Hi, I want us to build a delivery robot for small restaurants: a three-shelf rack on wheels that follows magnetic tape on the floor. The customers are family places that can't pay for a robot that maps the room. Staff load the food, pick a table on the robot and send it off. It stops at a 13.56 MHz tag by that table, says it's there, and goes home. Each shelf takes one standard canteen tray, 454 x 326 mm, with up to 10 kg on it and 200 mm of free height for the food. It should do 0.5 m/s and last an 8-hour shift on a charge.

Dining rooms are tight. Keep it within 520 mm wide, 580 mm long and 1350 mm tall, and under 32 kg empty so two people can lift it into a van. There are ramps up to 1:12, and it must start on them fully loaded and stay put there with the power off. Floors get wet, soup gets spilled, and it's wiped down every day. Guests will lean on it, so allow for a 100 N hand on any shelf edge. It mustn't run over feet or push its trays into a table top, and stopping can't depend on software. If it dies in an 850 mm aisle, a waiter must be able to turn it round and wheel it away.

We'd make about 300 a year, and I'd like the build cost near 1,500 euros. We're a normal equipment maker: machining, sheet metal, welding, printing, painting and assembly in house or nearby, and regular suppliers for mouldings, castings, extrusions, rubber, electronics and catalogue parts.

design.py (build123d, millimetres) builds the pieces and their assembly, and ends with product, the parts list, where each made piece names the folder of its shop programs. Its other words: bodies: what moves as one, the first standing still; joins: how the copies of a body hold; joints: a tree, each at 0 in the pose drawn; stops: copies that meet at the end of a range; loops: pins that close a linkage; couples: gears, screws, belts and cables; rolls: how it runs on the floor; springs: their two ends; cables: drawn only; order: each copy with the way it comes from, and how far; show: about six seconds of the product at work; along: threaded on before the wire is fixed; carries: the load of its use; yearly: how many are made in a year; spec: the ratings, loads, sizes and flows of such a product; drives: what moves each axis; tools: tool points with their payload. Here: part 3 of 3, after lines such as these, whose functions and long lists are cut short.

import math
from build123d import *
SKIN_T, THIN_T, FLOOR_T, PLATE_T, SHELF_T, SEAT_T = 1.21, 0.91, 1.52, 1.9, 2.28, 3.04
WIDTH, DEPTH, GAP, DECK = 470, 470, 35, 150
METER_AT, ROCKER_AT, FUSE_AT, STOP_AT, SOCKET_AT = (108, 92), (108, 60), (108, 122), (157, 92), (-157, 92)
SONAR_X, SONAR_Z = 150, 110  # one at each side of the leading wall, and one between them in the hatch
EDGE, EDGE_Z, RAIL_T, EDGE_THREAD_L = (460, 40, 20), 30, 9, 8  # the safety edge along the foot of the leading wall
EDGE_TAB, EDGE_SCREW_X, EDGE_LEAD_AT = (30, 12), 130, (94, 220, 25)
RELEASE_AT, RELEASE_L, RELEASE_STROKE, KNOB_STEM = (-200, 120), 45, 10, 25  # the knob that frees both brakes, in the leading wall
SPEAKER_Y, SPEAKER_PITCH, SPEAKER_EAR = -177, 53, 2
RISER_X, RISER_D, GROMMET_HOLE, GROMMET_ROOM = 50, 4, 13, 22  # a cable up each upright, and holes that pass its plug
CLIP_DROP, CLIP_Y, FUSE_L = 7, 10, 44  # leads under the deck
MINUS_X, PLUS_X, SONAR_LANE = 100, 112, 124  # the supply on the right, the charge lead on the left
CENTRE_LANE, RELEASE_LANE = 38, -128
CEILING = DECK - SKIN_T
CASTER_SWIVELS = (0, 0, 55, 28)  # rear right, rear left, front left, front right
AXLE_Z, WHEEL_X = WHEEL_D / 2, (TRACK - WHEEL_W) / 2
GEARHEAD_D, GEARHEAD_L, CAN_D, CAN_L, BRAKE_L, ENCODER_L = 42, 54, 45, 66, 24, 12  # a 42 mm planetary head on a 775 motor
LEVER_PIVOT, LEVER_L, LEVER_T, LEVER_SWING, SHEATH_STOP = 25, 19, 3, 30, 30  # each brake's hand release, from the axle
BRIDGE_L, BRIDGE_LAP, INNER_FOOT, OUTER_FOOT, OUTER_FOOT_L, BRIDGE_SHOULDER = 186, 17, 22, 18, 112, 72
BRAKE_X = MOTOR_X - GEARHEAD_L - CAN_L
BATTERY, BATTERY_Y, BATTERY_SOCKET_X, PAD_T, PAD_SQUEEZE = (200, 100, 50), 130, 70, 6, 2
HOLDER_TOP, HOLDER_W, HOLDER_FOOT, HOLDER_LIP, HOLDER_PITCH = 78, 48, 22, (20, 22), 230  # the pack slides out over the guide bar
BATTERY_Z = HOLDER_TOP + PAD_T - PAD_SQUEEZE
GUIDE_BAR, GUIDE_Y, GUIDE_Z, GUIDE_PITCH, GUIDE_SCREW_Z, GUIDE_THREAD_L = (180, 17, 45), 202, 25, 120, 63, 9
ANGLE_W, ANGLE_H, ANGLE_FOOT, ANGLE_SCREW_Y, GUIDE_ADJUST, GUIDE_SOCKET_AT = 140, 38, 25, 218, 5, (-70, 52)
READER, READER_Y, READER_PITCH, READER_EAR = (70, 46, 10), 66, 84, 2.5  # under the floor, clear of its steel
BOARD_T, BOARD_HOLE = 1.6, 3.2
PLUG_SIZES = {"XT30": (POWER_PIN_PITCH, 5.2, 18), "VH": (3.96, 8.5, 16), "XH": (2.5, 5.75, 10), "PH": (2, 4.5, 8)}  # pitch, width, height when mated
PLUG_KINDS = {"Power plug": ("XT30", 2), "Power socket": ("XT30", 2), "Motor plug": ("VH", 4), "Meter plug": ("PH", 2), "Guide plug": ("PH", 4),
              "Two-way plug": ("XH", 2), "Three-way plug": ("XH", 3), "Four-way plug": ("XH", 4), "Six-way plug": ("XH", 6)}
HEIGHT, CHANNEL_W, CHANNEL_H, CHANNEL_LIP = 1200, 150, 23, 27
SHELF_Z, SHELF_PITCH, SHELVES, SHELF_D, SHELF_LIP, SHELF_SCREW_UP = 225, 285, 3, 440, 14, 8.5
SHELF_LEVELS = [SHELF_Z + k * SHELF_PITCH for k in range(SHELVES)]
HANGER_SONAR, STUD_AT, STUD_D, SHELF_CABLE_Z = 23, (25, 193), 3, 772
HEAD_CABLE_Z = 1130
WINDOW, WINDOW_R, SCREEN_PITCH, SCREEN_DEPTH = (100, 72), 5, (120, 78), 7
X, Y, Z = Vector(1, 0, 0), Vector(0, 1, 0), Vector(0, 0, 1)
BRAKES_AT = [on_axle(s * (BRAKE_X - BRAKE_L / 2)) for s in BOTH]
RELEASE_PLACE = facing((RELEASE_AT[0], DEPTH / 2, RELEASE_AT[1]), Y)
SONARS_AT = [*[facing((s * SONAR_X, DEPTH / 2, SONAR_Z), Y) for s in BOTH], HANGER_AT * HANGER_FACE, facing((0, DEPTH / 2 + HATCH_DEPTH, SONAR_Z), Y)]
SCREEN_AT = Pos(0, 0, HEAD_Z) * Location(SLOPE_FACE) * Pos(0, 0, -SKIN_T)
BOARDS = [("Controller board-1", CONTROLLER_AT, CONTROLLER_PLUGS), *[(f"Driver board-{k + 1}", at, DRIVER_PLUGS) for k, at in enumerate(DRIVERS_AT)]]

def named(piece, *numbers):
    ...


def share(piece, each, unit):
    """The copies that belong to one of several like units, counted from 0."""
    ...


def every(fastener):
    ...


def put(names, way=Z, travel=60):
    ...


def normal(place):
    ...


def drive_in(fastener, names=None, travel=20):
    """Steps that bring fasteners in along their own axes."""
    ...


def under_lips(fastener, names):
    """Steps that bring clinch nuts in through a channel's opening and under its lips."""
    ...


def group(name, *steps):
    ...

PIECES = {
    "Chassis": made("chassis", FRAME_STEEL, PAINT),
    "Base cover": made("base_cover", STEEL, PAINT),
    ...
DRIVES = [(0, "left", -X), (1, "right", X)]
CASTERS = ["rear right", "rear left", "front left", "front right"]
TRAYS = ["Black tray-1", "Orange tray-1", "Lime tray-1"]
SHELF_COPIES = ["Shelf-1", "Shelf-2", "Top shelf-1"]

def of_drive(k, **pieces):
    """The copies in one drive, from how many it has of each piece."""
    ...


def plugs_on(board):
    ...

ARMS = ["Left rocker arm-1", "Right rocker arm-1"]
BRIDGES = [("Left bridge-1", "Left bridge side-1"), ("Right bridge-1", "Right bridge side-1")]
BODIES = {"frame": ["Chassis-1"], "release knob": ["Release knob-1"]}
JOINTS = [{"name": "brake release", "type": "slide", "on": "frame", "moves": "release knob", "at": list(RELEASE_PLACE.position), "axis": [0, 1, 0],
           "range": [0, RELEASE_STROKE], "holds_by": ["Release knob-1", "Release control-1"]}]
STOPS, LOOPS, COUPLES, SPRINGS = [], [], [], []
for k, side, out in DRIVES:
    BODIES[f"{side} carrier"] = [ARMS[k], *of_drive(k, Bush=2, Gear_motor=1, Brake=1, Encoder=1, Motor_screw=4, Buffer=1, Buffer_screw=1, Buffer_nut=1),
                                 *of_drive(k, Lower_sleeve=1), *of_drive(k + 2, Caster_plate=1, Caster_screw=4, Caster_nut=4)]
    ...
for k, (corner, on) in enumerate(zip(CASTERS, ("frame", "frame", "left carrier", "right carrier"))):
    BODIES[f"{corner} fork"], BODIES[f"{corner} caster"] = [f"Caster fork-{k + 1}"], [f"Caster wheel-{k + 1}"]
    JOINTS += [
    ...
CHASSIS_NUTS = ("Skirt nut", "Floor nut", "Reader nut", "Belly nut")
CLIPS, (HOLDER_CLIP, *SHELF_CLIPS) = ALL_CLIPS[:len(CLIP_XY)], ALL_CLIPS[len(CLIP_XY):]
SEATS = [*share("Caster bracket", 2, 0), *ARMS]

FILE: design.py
JOINS = [
    *[[bracket, "Chassis-1", "weld"] for bracket in SEATS[:2]],  # spot welds in the feet, TIG at the rims
    ["Motor trough-1", "Chassis-1", "weld"],  # six spot welds in each flange
    *[[wall, bridge, "weld"] for bridge, wall in BRIDGES],  # five spot welds, with a pin through the pivot holes
    *[[f"Upright-{n}", "Sill-1", "weld"] for n in (1, 2)],  # TIG, ground flush
    *[[f"Foot bracket-{n}", to, "weld"] for n in (1, 2) for to in ("Sill-1", f"Upright-{n}")],  # spot welds
    *[[f"Head cheek-{n}", "Head-1", "weld"] for n in (1, 2)],  # TIG stitches
    *[[nut, "Chassis-1", "press"] for kind in CHASSIS_NUTS for nut in every(kind)],
    *[[standoff, "Base cover-1", "press"] for standoff in every("Hatch standoff")],
    *[[standoff, "Controller plate-1", "press"] for standoff in every("Standoff")],
    *[[nut, seat, "press"] for k, seat in enumerate(SEATS) for nut in share("Caster nut", 4, k)],
    *[[nut, BRIDGES[k][0], "press"] for k in (0, 1) for nut in of_drive(k, Rack_nut=4, Damper_nut=1)],
    *[[stud, "Top shelf-1", "press"] for stud in every("Shelf stud")],
    *[[nut, wall, "press"] for k in (0, 1) for n, wall in enumerate(BRIDGES[k]) for nut in share("Bridge nut", 2, 2 * k + n)],
    *[[nut, f"Upright-{k + 1}", "press"] for k in (0, 1) for nut in of_drive(k, Upright_nut=12, Head_nut=3)],
    *[[nut, "Sill-1", "press"] for nut in every("Sill nut")],
    *[[nut, "Head-1", "press"] for nut in every("Lip nut")],
    *[[piece, arm, "press"] for k, arm in enumerate(ARMS) for piece in of_drive(k, Bush=2, Buffer_nut=1)],
    *[[plug, board, "solder"] for board, _, _ in BOARDS for plug in plugs_on(board)],  # only the half on the board; the other pulls off with its lead
    ["Battery pad-1", "Battery holder-1", "glue"],  # self-adhesive
    ["Hatch gasket-1", "Hatch-1", "glue"],  # self-adhesive
    ["Screen gasket-1", "Head-1", "glue"],  # self-adhesive
    [HOLDER_CLIP, "Battery holder-1", "glue"], *[[clip, "Top shelf-1", "glue"] for clip in SHELF_CLIPS],  # self-adhesive
    *[["Battery strap-1", held, "tie"] for held in ("Battery-1", "Battery holder-1")],
    *[[clip, "Base cover-1", "glue"] for clip in (*CLIPS, "Charge fuse-1")],  # self-adhesive
    ["Voltmeter-1", "Base cover-1", "snap"],
    ["Main switch-1", "Base cover-1", "snap"],
    *[[tray, shelf, "rests"] for tray, shelf in zip(TRAYS, SHELF_COPIES)],
]


def caster_steps(k):
    """One caster and its screws, of which one may have to pass the swivelled wheel."""
    screws = share("Caster screw", 4, k)
    past_wheel = {name: aside for name, aside in (("Caster screw-11", [-8, -12, 0]), ("Caster screw-15", [9, 5, 0])) if name in screws}
    return [put([f"Caster {part}-{k + 1}" for part in ("plate", "fork", "wheel")], -Z, 80), *drive_in("Caster screw", set(screws) - set(past_wheel)),
            *[{"put": [name], "path": [[0, 0, -10], aside, [0, 0, -60]]} for name, aside in past_wheel.items()]]


def drive_steps(k, side, out):
    """One drive, built on the bench, hung in its bridge, and screwed down on the open chassis."""
    one = lambda *pieces: [f"{piece}-{k + 1}" for piece in pieces]
    inner, outer = share("Bush", 2, k)
    return [
        group(f"{side} rocker",
              put([ARMS[k]]), *drive_in("Caster nut", share("Caster nut", 4, k + 2), 60), *drive_in("Buffer nut", one("Buffer nut")),
              put([inner], -out, 20), put([outer], out, 20), put(one("Pivot pin"), out, 80), *caster_steps(k + 2),
              put(one("Gear motor", "Output shaft", "Brake", "Release lever", "Encoder"), -out, 50), *drive_in("Motor screw", share("Motor screw", 4, k), 50),
              put(one("Key"), Z, 70), put(one("Wheel hub", "Tyre"), out, 60), put(one("Wheel washer"), out, 30), *drive_in("Wheel screw", one("Wheel screw"), 40)),
        group(f"{side} drive",
              put([BRIDGES[k][0]]), put([BRIDGES[k][1]], -Z, 30), {"put": share("Rack nut", 4, k), "path": [[0, 0, -10], [0, BRIDGE_L, 0]]},
              *drive_in("Bridge nut", share("Bridge nut", 4, k)), {"put": one("Damper nut"), "path": [list(out * 10), [0, BRIDGE_L, 0]]},
              put([f"@{side} rocker"], -Z, 100), *drive_in("Pivot screw", share("Pivot screw", 2, k)),
              put(one("Buffer", "Damper spacer"), -out, 30), put(one("Damper", "Damper rod", "Damper spring", "Lower sleeve", "Upper sleeve"), -out, 30),
              *drive_in("Damper screw", one("Damper screw"), 30), *drive_in("Buffer screw", one("Buffer screw"), 30)),
        put([f"@{side} drive"], Z, 80), *drive_in("Drive screw", share("Drive screw", 4, k)),
    ]


ORDER = [
    put(["Chassis-1"]), *[step for nut in CHASSIS_NUTS for step in drive_in(nut)], put(["Motor trough-1"], -Z),
    *[step for k, corner in enumerate(CASTERS[:2]) for step in (
        group(f"{corner} seat", put([SEATS[k]]), *drive_in("Caster nut", share("Caster nut", 4, k))), put([f"@{corner} seat"]))],
    *caster_steps(0), *caster_steps(1), *[step for drive in DRIVES for step in drive_steps(*drive)],
    put(["Tag reader-1"], -Z), *drive_in("Reader screw"),
    group("guide", put(["Sensor bracket-1"]), put(["Guide sensor-1"], -Y, 20), *drive_in("Guide screw")), put(["@guide"]),
    put(["Grommet-5"], Z, 10), group("battery table", put(["Battery holder-1"]), put([HOLDER_CLIP], -Z)),
    put(["@battery table"]), *drive_in("Floor screw", travel=70), put(["Battery pad-1"]),
    # The cover lies upside down on the bench while its boards and switches are fitted and wired
    *[group(board, put([board]), put(plugs_on(board), normal(at), 20)) for board, at, _ in BOARDS],
    group("controller plate", put(["Controller plate-1"]), put(every("Standoff"), Z, 20)),
    group("cover", put(["Base cover-1"]), put(every("Hatch standoff"), -Y, 20), put(["Grommet-1"], Z, 10), put(["Grommet-2"], Z, 10),
          put([*CLIPS, "Charge fuse-1"], -Z, 130),
          put(["Fuse holder-1", "Charge socket-1"], -Y), put(["Stop switch-1", "Stop button-1"], -Y), put(named("Ultrasonic sensor", 1, 2), Y),
          put(["Release control-1", "Release knob-1"], Y),
          *drive_in("Small panel nut", travel=40), *drive_in("Large panel nut", named("Large panel nut", 1, 2, 3, 6), 50),
          put(["Voltmeter-1", "Meter window-1"], -Y), put(["Main switch-1", "Rocker-1"], -Y),
          put(["Speaker-1"], -Z, 130), *drive_in("Speaker screw"), *drive_in("Speaker nut"),
          put(share("Driver spacer", 8, 0), -Z, 130), *drive_in("Deck screw"),
          put(["@Driver board-1"], -Z, 130), put(["@Driver board-2"], -Z, 130), *drive_in("Driver screw"), put(share("Controller spacer", 4, 0), -Z, 130),
          put(["@controller plate"], -Z, 130), *drive_in("Plate screw"), put(["@Controller board-1"], -Z, 130), *drive_in("Controller screw")),
    # The chassis's leads are plugged in through the belly, where every socket faces out, while the base is still without its rack
    put(["@cover"], Z, 140), *drive_in("Skirt screw"), put(["Edge rail-1", "Safety edge-1"], Y, 20), *drive_in("Edge screw"),
    put(["Belly cover-1"], -Z, 20), *drive_in("Belly screw"),
    *[group(f"{side} upright", put([f"Upright-{k + 1}"]),
            *under_lips("Upright nut", share("Upright nut", 12, k)), *under_lips("Head nut", share("Head nut", 3, k))) for k, side, _ in DRIVES],
    group("rack", put(["Sill-1"]), *under_lips("Sill nut", every("Sill nut")), put(named("Foot bracket", 1, 2)),
          *[put([f"@{side} upright"], out) for _, side, out in DRIVES]),
    put(["@rack"]), *drive_in("Rack bolt", travel=40),
    *[put([f"Upright strip-{k + 1}"], -out) for k, _, out in DRIVES], *drive_in("Strip screw"), put(["Grommet-3"], X, 10), put(["Blanking plug-2"], -X, 10),
    {"put": ["Sill strip-1"], "path": [[0, 0, 10], [0, -160, 0]]}, *drive_in("Sill screw"),
    group("high sensor", put(["Sensor hanger-1"]), put(["Ultrasonic sensor-3"], normal(SONARS_AT[2])), *drive_in("Large panel nut", ["Large panel nut-4"], 32)),
    group("top shelf", put(["Top shelf-1"]), put(every("Shelf stud"), Z, 20), put(["@high sensor"], -Z), *drive_in("Stud nut"), put(SHELF_CLIPS, -Z)),
    *[put([shelf], -Y, 480) for shelf in (*SHELF_COPIES[:-1], "@top shelf")], put(share("Shelf shim", 2 * SHELVES, 0), Z, 25),
    *[{"put": share("Shelf screw", 2 * SHELVES, k), "path": [list(out * -15), [0, 0, 20], [0, -300, 0]]} for k, _, out in DRIVES],
    group("head", put(["Head-1"]), *drive_in("Lip nut", travel=12), put(["Head cheek-1"], -X, 20), put(["Head cheek-2"], X, 20),
          put(["Screen gasket-1"], -normal(SCREEN_AT), 110), put(["Screen board-1", "Touch screen-1"], -normal(SCREEN_AT), 110), *drive_in("Screen screw")),
    put(["@head"], Z, 130), *drive_in("Head screw"), put(["Blanking plug-1"], X, 10), put(["Grommet-4"], -X, 10),
    put(["Head cover-1"], (Y - Z).normalized(), 100), *drive_in("Lip screw"),
    # The battery goes in last, through the leading wall
    put(["Battery-1"], Y, 180), {"put": ["Battery strap-1"], "in_place": "wound"},
    group("hatch", put(["Hatch-1"]), put(["Hatch gasket-1"], -Y, 20), put(["Ultrasonic sensor-4"], Y), *drive_in("Large panel nut", ["Large panel nut-5"], 40)),
    put(["@hatch"], Y, 40), *drive_in("Hatch screw"),
    {"put": TRAYS, "path": [[0, 0, 30], [0, -480, 0]]},
]


def cable(d, colour, *corners, carrier=None, radius=None):
    """A cable through these corners, each rounded. From a rocker it first makes a free loop."""
    points = [Vector(c) for c in corners]
    ways = [(b - a).normalized() for a, b in zip(points, points[1:])]
    through = [(points[0], ways[0])]
    for point, a, b in zip(points[1:], ways, ways[1:]):
        reach = (radius or 3.2 * d) * math.tan(math.radians(a.get_angle(b)) / 2)
        through += [(point - a * reach, a), (point + b * reach, b)]
    through.append((points[-1], ways[-1]))
    through = [["frame", [round(v, 2) for v in p], [round(v, 3) for v in w]] for p, w in through]
    if carrier:
        through[:2] = [[carrier, *through[0][1:]]]
    return {"d": d, "finish": f"{colour} rubber", "through": through}


def lead(board, plug, height, aside=0):
    """The mouth of a plug on a board, and the point straight out from it at which its cable turns."""
    _, at, places = BOARDS[board]
    kind, x, y = places[plug]
    mouth = (at * Pos(x + aside, y, BOARD_T + PLUG_SIZES[PLUG_KINDS[kind][0]][2])).position
    return [mouth, Vector(mouth.X, mouth.Y, height)]


def tag(at, depth, reach, aside=0):
    """The end of a terminal behind the front wall, and a point further in."""
    return [Vector(at[0] + aside, y - DEPTH / 2, at[1]) for y in (depth, depth + reach)]


def battery_lead(socket_x, x):
    """From a socket of the battery up to the deck, where it is clipped clear of the pack and the motors."""
    front, z = BATTERY_Y + BATTERY[1] / 2 + 4, BATTERY_Z + BATTERY[2] / 2
    return [(socket_x, front, z), (socket_x, front + 22, z), (x, front + 22, UNDER_DECK)]


def drop(x):
    """From the deck down to a level under the driver boards."""
    return [(x, -25, UNDER_DECK), (x, -60, OVER_MOTORS)]


def dip(plug, low, y, high):
    """Down from a plug of the controller, and up again behind the board."""
    mouth, turn = lead(0, plug, low)
    return [mouth, turn, (turn.X, y, low), (turn.X, y, high)]


def riser(s, top, inward):
    """Up through the deck, along the sill, up one upright and out of its inner side."""
    return [(s * x, 0, z) for x, z in ((RISER_X, OVER_MOTORS), (RISER_X, IN_SILL), (IN_UPRIGHT, IN_SILL), (IN_UPRIGHT, top), (inward, top))]


def to_release(aside, up):
    """Between the battery and the left bridge, and across to the tail of the release control."""
    (x, z), tail = RELEASE_AT, DEPTH / 2 - RELEASE_L
    return [(at + aside, y, z + up) for at, y in ((RELEASE_LANE, 105), (x, tail - 20), (x, tail))]


def motor_loop(x, top, y, down_to):
    """Up from a socket on the motor, and down again in front of it: slack for the rocker."""
    return [(x, 0, AXLE_Z + GEARHEAD_D / 2 + 4), (x, 0, top), (x, y, top), (x, y, down_to)]


# Rails
#   19.2 V, 15 A   battery - fuse holder - main switch - controller ("battery" plug)
#   21.9 V, 5 A    charge socket - charge fuse, in the plus core - the pack's own charge port
#   19.2 V, 11 A   controller's relay - "left supply" and "right supply" sockets - driver boards. The relay closes only after 47 ohms have charged
#                  the drivers' capacitors, and the controller reads this rail back, so that it finds a welded contact
#   5 V, 0.8 A     controller's step-down converter: logic, relay coil, screen, encoders, tag reader, ultrasonic sensors, voice chip
# Loads and inputs
#   gear motors, chopped at 5.2 A by their driver, and their brakes, 0.18 A: the "motor" plug of their driver board, which takes PWM, direction
#   and enable from the "left driver" or "right driver" plug, and reports its current and its faults there
#   stop switch, safety edge and the switch of the brake release: the "stop", "edge" and "release" plugs. All three lie in series with the relay's
#   coil and gate the enable line, so each cuts the motors' supply, shuts both bridges and lets go both brake coils, without the microcontroller
#   hand release: its knob lifts both brakes through two Bowden cables, with or without power. A relay on each driver board, switched with
#   the brake's coil, has then parted the motor from its bridge, so that it coasts at any pace and feeds nothing back
#   encoders, four ultrasonic sensors, tag reader, screen (5 V and two signals each), guide sensor (19.2 V and RS-485),
#   voltmeter and speaker: the controller's plugs of those names
# The cores of a lead are drawn as one cable; at the panel they part, and are soldered and sleeved on the two tags
OVER_MOTORS, UNDER_DECK, IN_SILL, IN_UPRIGHT = 110, CEILING - CLIP_DROP, DECK + 17, WIDTH / 2 - 7
SCREEN_SOCKET = [(SCREEN_AT * Pos(30, 0, -SCREEN_DEPTH - BOARD_T - PLUG_SIZES["XH"][2] - out)).position for out in (18, 0)]
SONAR_TAILS = [[(at * Pos(0, 0, -32 - out)).position for out in (reach, 0)] for at, reach in zip(SONARS_AT, (24, 24, 26, 14))]
UNDER_SHELF, UNDER_TABLE, BOWDEN_D, BOWDEN_R = SHELF_LEVELS[-1] - CLIP_DROP, HOLDER_TOP - PLATE_T - CLIP_DROP, 4, 26
GUIDE_SOCKET = (GUIDE_SOCKET_AT[0], GUIDE_Y - GUIDE_BAR[1] - 6, GUIDE_SOCKET_AT[1])
CABLES = [
    cable(3, "red", *battery_lead(BATTERY_SOCKET_X + 4, PLUS_X), *drop(PLUS_X), (PLUS_X, -160, OVER_MOTORS), *tag(FUSE_AT, 31, 22, 3)[::-1]),
    cable(3, "red", *tag(FUSE_AT, 31, 19, -3), *tag(ROCKER_AT, 24, 26, -6)[::-1]),
    cable(3, "red", *tag(ROCKER_AT, 24, 35, 6), *lead(0, "battery", 50, 2.5)[::-1]),
    cable(3, "black", *battery_lead(BATTERY_SOCKET_X - 4, MINUS_X), *drop(MINUS_X), (MINUS_X, -85, 62), *lead(0, "battery", 62, -2.5)[::-1]),
    cable(2.5, "red", *battery_lead(-BATTERY_SOCKET_X - 4, -PLUS_X), (-PLUS_X, CLIP_Y + FUSE_L / 2, UNDER_DECK)),
    cable(2.5, "red", (-PLUS_X, CLIP_Y - FUSE_L / 2, UNDER_DECK), *drop(-PLUS_X), (-PLUS_X, -150, OVER_MOTORS), *tag(SOCKET_AT, 23, 24, -2)[::-1]),
    cable(2.5, "black", *battery_lead(4 - BATTERY_SOCKET_X, -MINUS_X), *drop(-MINUS_X), (-MINUS_X, -150, OVER_MOTORS), *tag(SOCKET_AT, 23, 16, 2)[::-1]),
    cable(3, "black", *tag(STOP_AT, 31, 18), (110, -140, 56), *lead(0, "stop", 56, -1)[::-1]),
    cable(3, "black", *tag(METER_AT, 21, 14), (70, -200, 84), *lead(0, "meter", 84)[::-1]),
    cable(3, "black", *lead(0, "speaker", 84), *[(0, SPEAKER_Y - y, z) for y, z in ((41, 84), (41, CEILING - 9), (20, CEILING - 9))]),
    cable(4, "grey", *dip("guide bar", 74, -78, 102), *[(GUIDE_SOCKET[0], y, z) for y, z in ((-35, 102), (58, 102), (58, GUIDE_SOCKET[2]))], GUIDE_SOCKET),
    cable(3.5, "grey", *dip("reader", 80, -75, 106), *[(0, READER_Y, z) for z in (106, GAP + 4)]),
    cable(RISER_D, "grey", *dip("screen", 78, -74, OVER_MOTORS), (RISER_X, -30, OVER_MOTORS), *riser(1, HEAD_CABLE_Z, 120), *SCREEN_SOCKET),
    cable(RISER_D, "grey", *dip("shelf sonar", 74, -73, OVER_MOTORS), (-RISER_X, -30, OVER_MOTORS), *riser(-1, SHELF_CABLE_Z, 195),
          (-165, 0, UNDER_SHELF), (0, 0, UNDER_SHELF), (0, SONAR_TAILS[2][0].Y, UNDER_SHELF), SONAR_TAILS[2][1]),
    cable(3.5, "grey", *dip("centre sonar", 74, -70, UNDER_DECK),  # its loop lets the hatch come off far enough to unplug it
          *[(CENTRE_LANE, SONAR_TAILS[3][0].Y, z) for z in (UNDER_DECK, SONAR_Z)], *SONAR_TAILS[3]),
    cable(3, "black", *lead(0, "edge", 70, 1), (76, -50, 70), (76, -50, 102), *[(EDGE_LEAD_AT[0], y, z) for y, z in (
        (-15, 102), (58, 102), (58, UNDER_TABLE), (EDGE_LEAD_AT[1], UNDER_TABLE), EDGE_LEAD_AT[1:], (DEPTH / 2, EDGE_LEAD_AT[2]))]),
    cable(3, "black", *lead(0, "release", 62), (-84, -50, 62), (-84, -50, 102), (-84, 30, 102), *to_release(4, 0)),
]
for k, side, out in DRIVES:
    s = out.X
    CABLES += [
        cable(5, "red", *lead(0, f"{side} supply", 69), *lead(k + 1, "supply", 69)[::-1]),
        cable(4.5, "grey", *lead(0, f"{side} driver", 78), *lead(k + 1, "signal", 78)[::-1]),
        cable(5, "black", *motor_loop(s * (BRAKE_X - BRAKE_L / 2), 132, -50, 92), *lead(k + 1, "motor", 92)[::-1], carrier=f"{side} carrier"),
        cable(3.5, "grey", *motor_loop(s * (BRAKE_X - BRAKE_L - ENCODER_L / 2), 126, -44, 68), *lead(0, f"{side} encoder", 68)[::-1], carrier=f"{side} carrier"),
        cable(3.5, "grey", *dip(f"{side} sonar", 82, -82, UNDER_DECK), *[(s * SONAR_LANE, y, UNDER_DECK) for y in (-82, SONAR_TAILS[k][0].Y)], *SONAR_TAILS[k]),
    ]
    tip, stop, turn = ((BRAKES_AT[k] * Pos(LEVER_PIVOT + LEVER_L, up)).position for up in (0, SHEATH_STOP, RELEASE_AT[1] + s * 3 - AXLE_Z))
    sheath = cable(BOWDEN_D, "black", stop, turn, (RELEASE_LANE - 1, turn.Y, turn.Z), *to_release(-1, s * 3), carrier=f"{side} carrier", radius=BOWDEN_R)
    stem = ["release knob", list((RELEASE_PLACE * Pos(0, 0, 1 - KNOB_STEM)).position), [0, 1, 0]]
    CABLES += [sheath, {"d": 1.2, "finish": "steel", "through": [[f"{side} release lever", list(tip), [0, 0, 1]], *sheath["through"], stem]}]

# It only ever drives toward its sensors: at the table it goes on along the tape's loop
SHOW = [
    {"move": {"roll": 80, **{f"{corner} swivel": -angle for corner, angle in zip(CASTERS, CASTER_SWIVELS)}}, "seconds": 0.7},
    {"move": {"roll": 560}, "seconds": 1, "steady": True},
    {"move": {"roll": 800}, "seconds": 1.2},
    {"light": True, "seconds": 1.1},
    {"move": {"roll": 1400}, "seconds": 2},
]

product = {
    "name": "Magnetic-guided food delivery robot",
    "yearly": 300,
    "pieces": PIECES,
    "bodies": BODIES,
    "joins": JOINS,
    "joints": JOINTS,
    "stops": STOPS,
    "loops": LOOPS,
    "couples": COUPLES,
    "springs": SPRINGS,
    # 35 W at 5000 rpm through 51:1 at 70 %; the peak is the 5.2 A at which the drivers chop, the speed 0.5 m/s. Each brake holds 3 N m at its wheel.
    # The controller keeps to 0.1 m/s when the robot sets off, and when a sensor reports something ahead
    "drives": [{"joint": f"{side} wheel", "by": [f"Gear motor-{k + 1}", f"Output shaft-{k + 1}"], "rated": 2.3, "peak": 5, "speed": 480, "brake": True}
               for k, side, _ in DRIVES],
    "tools": [{"on": shelf, "at": [0, 0, z + SHELF_T], "payload_kg": 10} for shelf, z in zip(SHELF_COPIES, SHELF_LEVELS)],
    "rolls": {"along": [0, 1, 0], "wheels": [["left wheel", "Tyre-1"], ["right wheel", "Tyre-2"],
                                             *[[f"{corner} caster", f"Caster wheel-{k + 1}"] for k, corner in enumerate(CASTERS)]]},
    "order": ORDER,
    "cables": CABLES,
    "show": SHOW,
    "carries": [{"on": [shelf], "newtons": 100} for shelf in SHELF_COPIES],
    # The mass is an estimate. It draws 108 W with both motors at their rating; the hours are those at its mean of 24 W on a level floor
    "spec": {"size": [WIDTH, DEPTH + EDGE[1], HEIGHT], "grams": 28000, "volts": 19.2, "watts": 108, "run_hours": 8,
             "loads": [{"on": "Top shelf-1", "newtons": 100, "way": [0, 0, -1], "at": [0, -SHELF_D / 2, SHELF_LEVELS[-1] + SHELF_LIP]}]},  # a hand on its edge
}
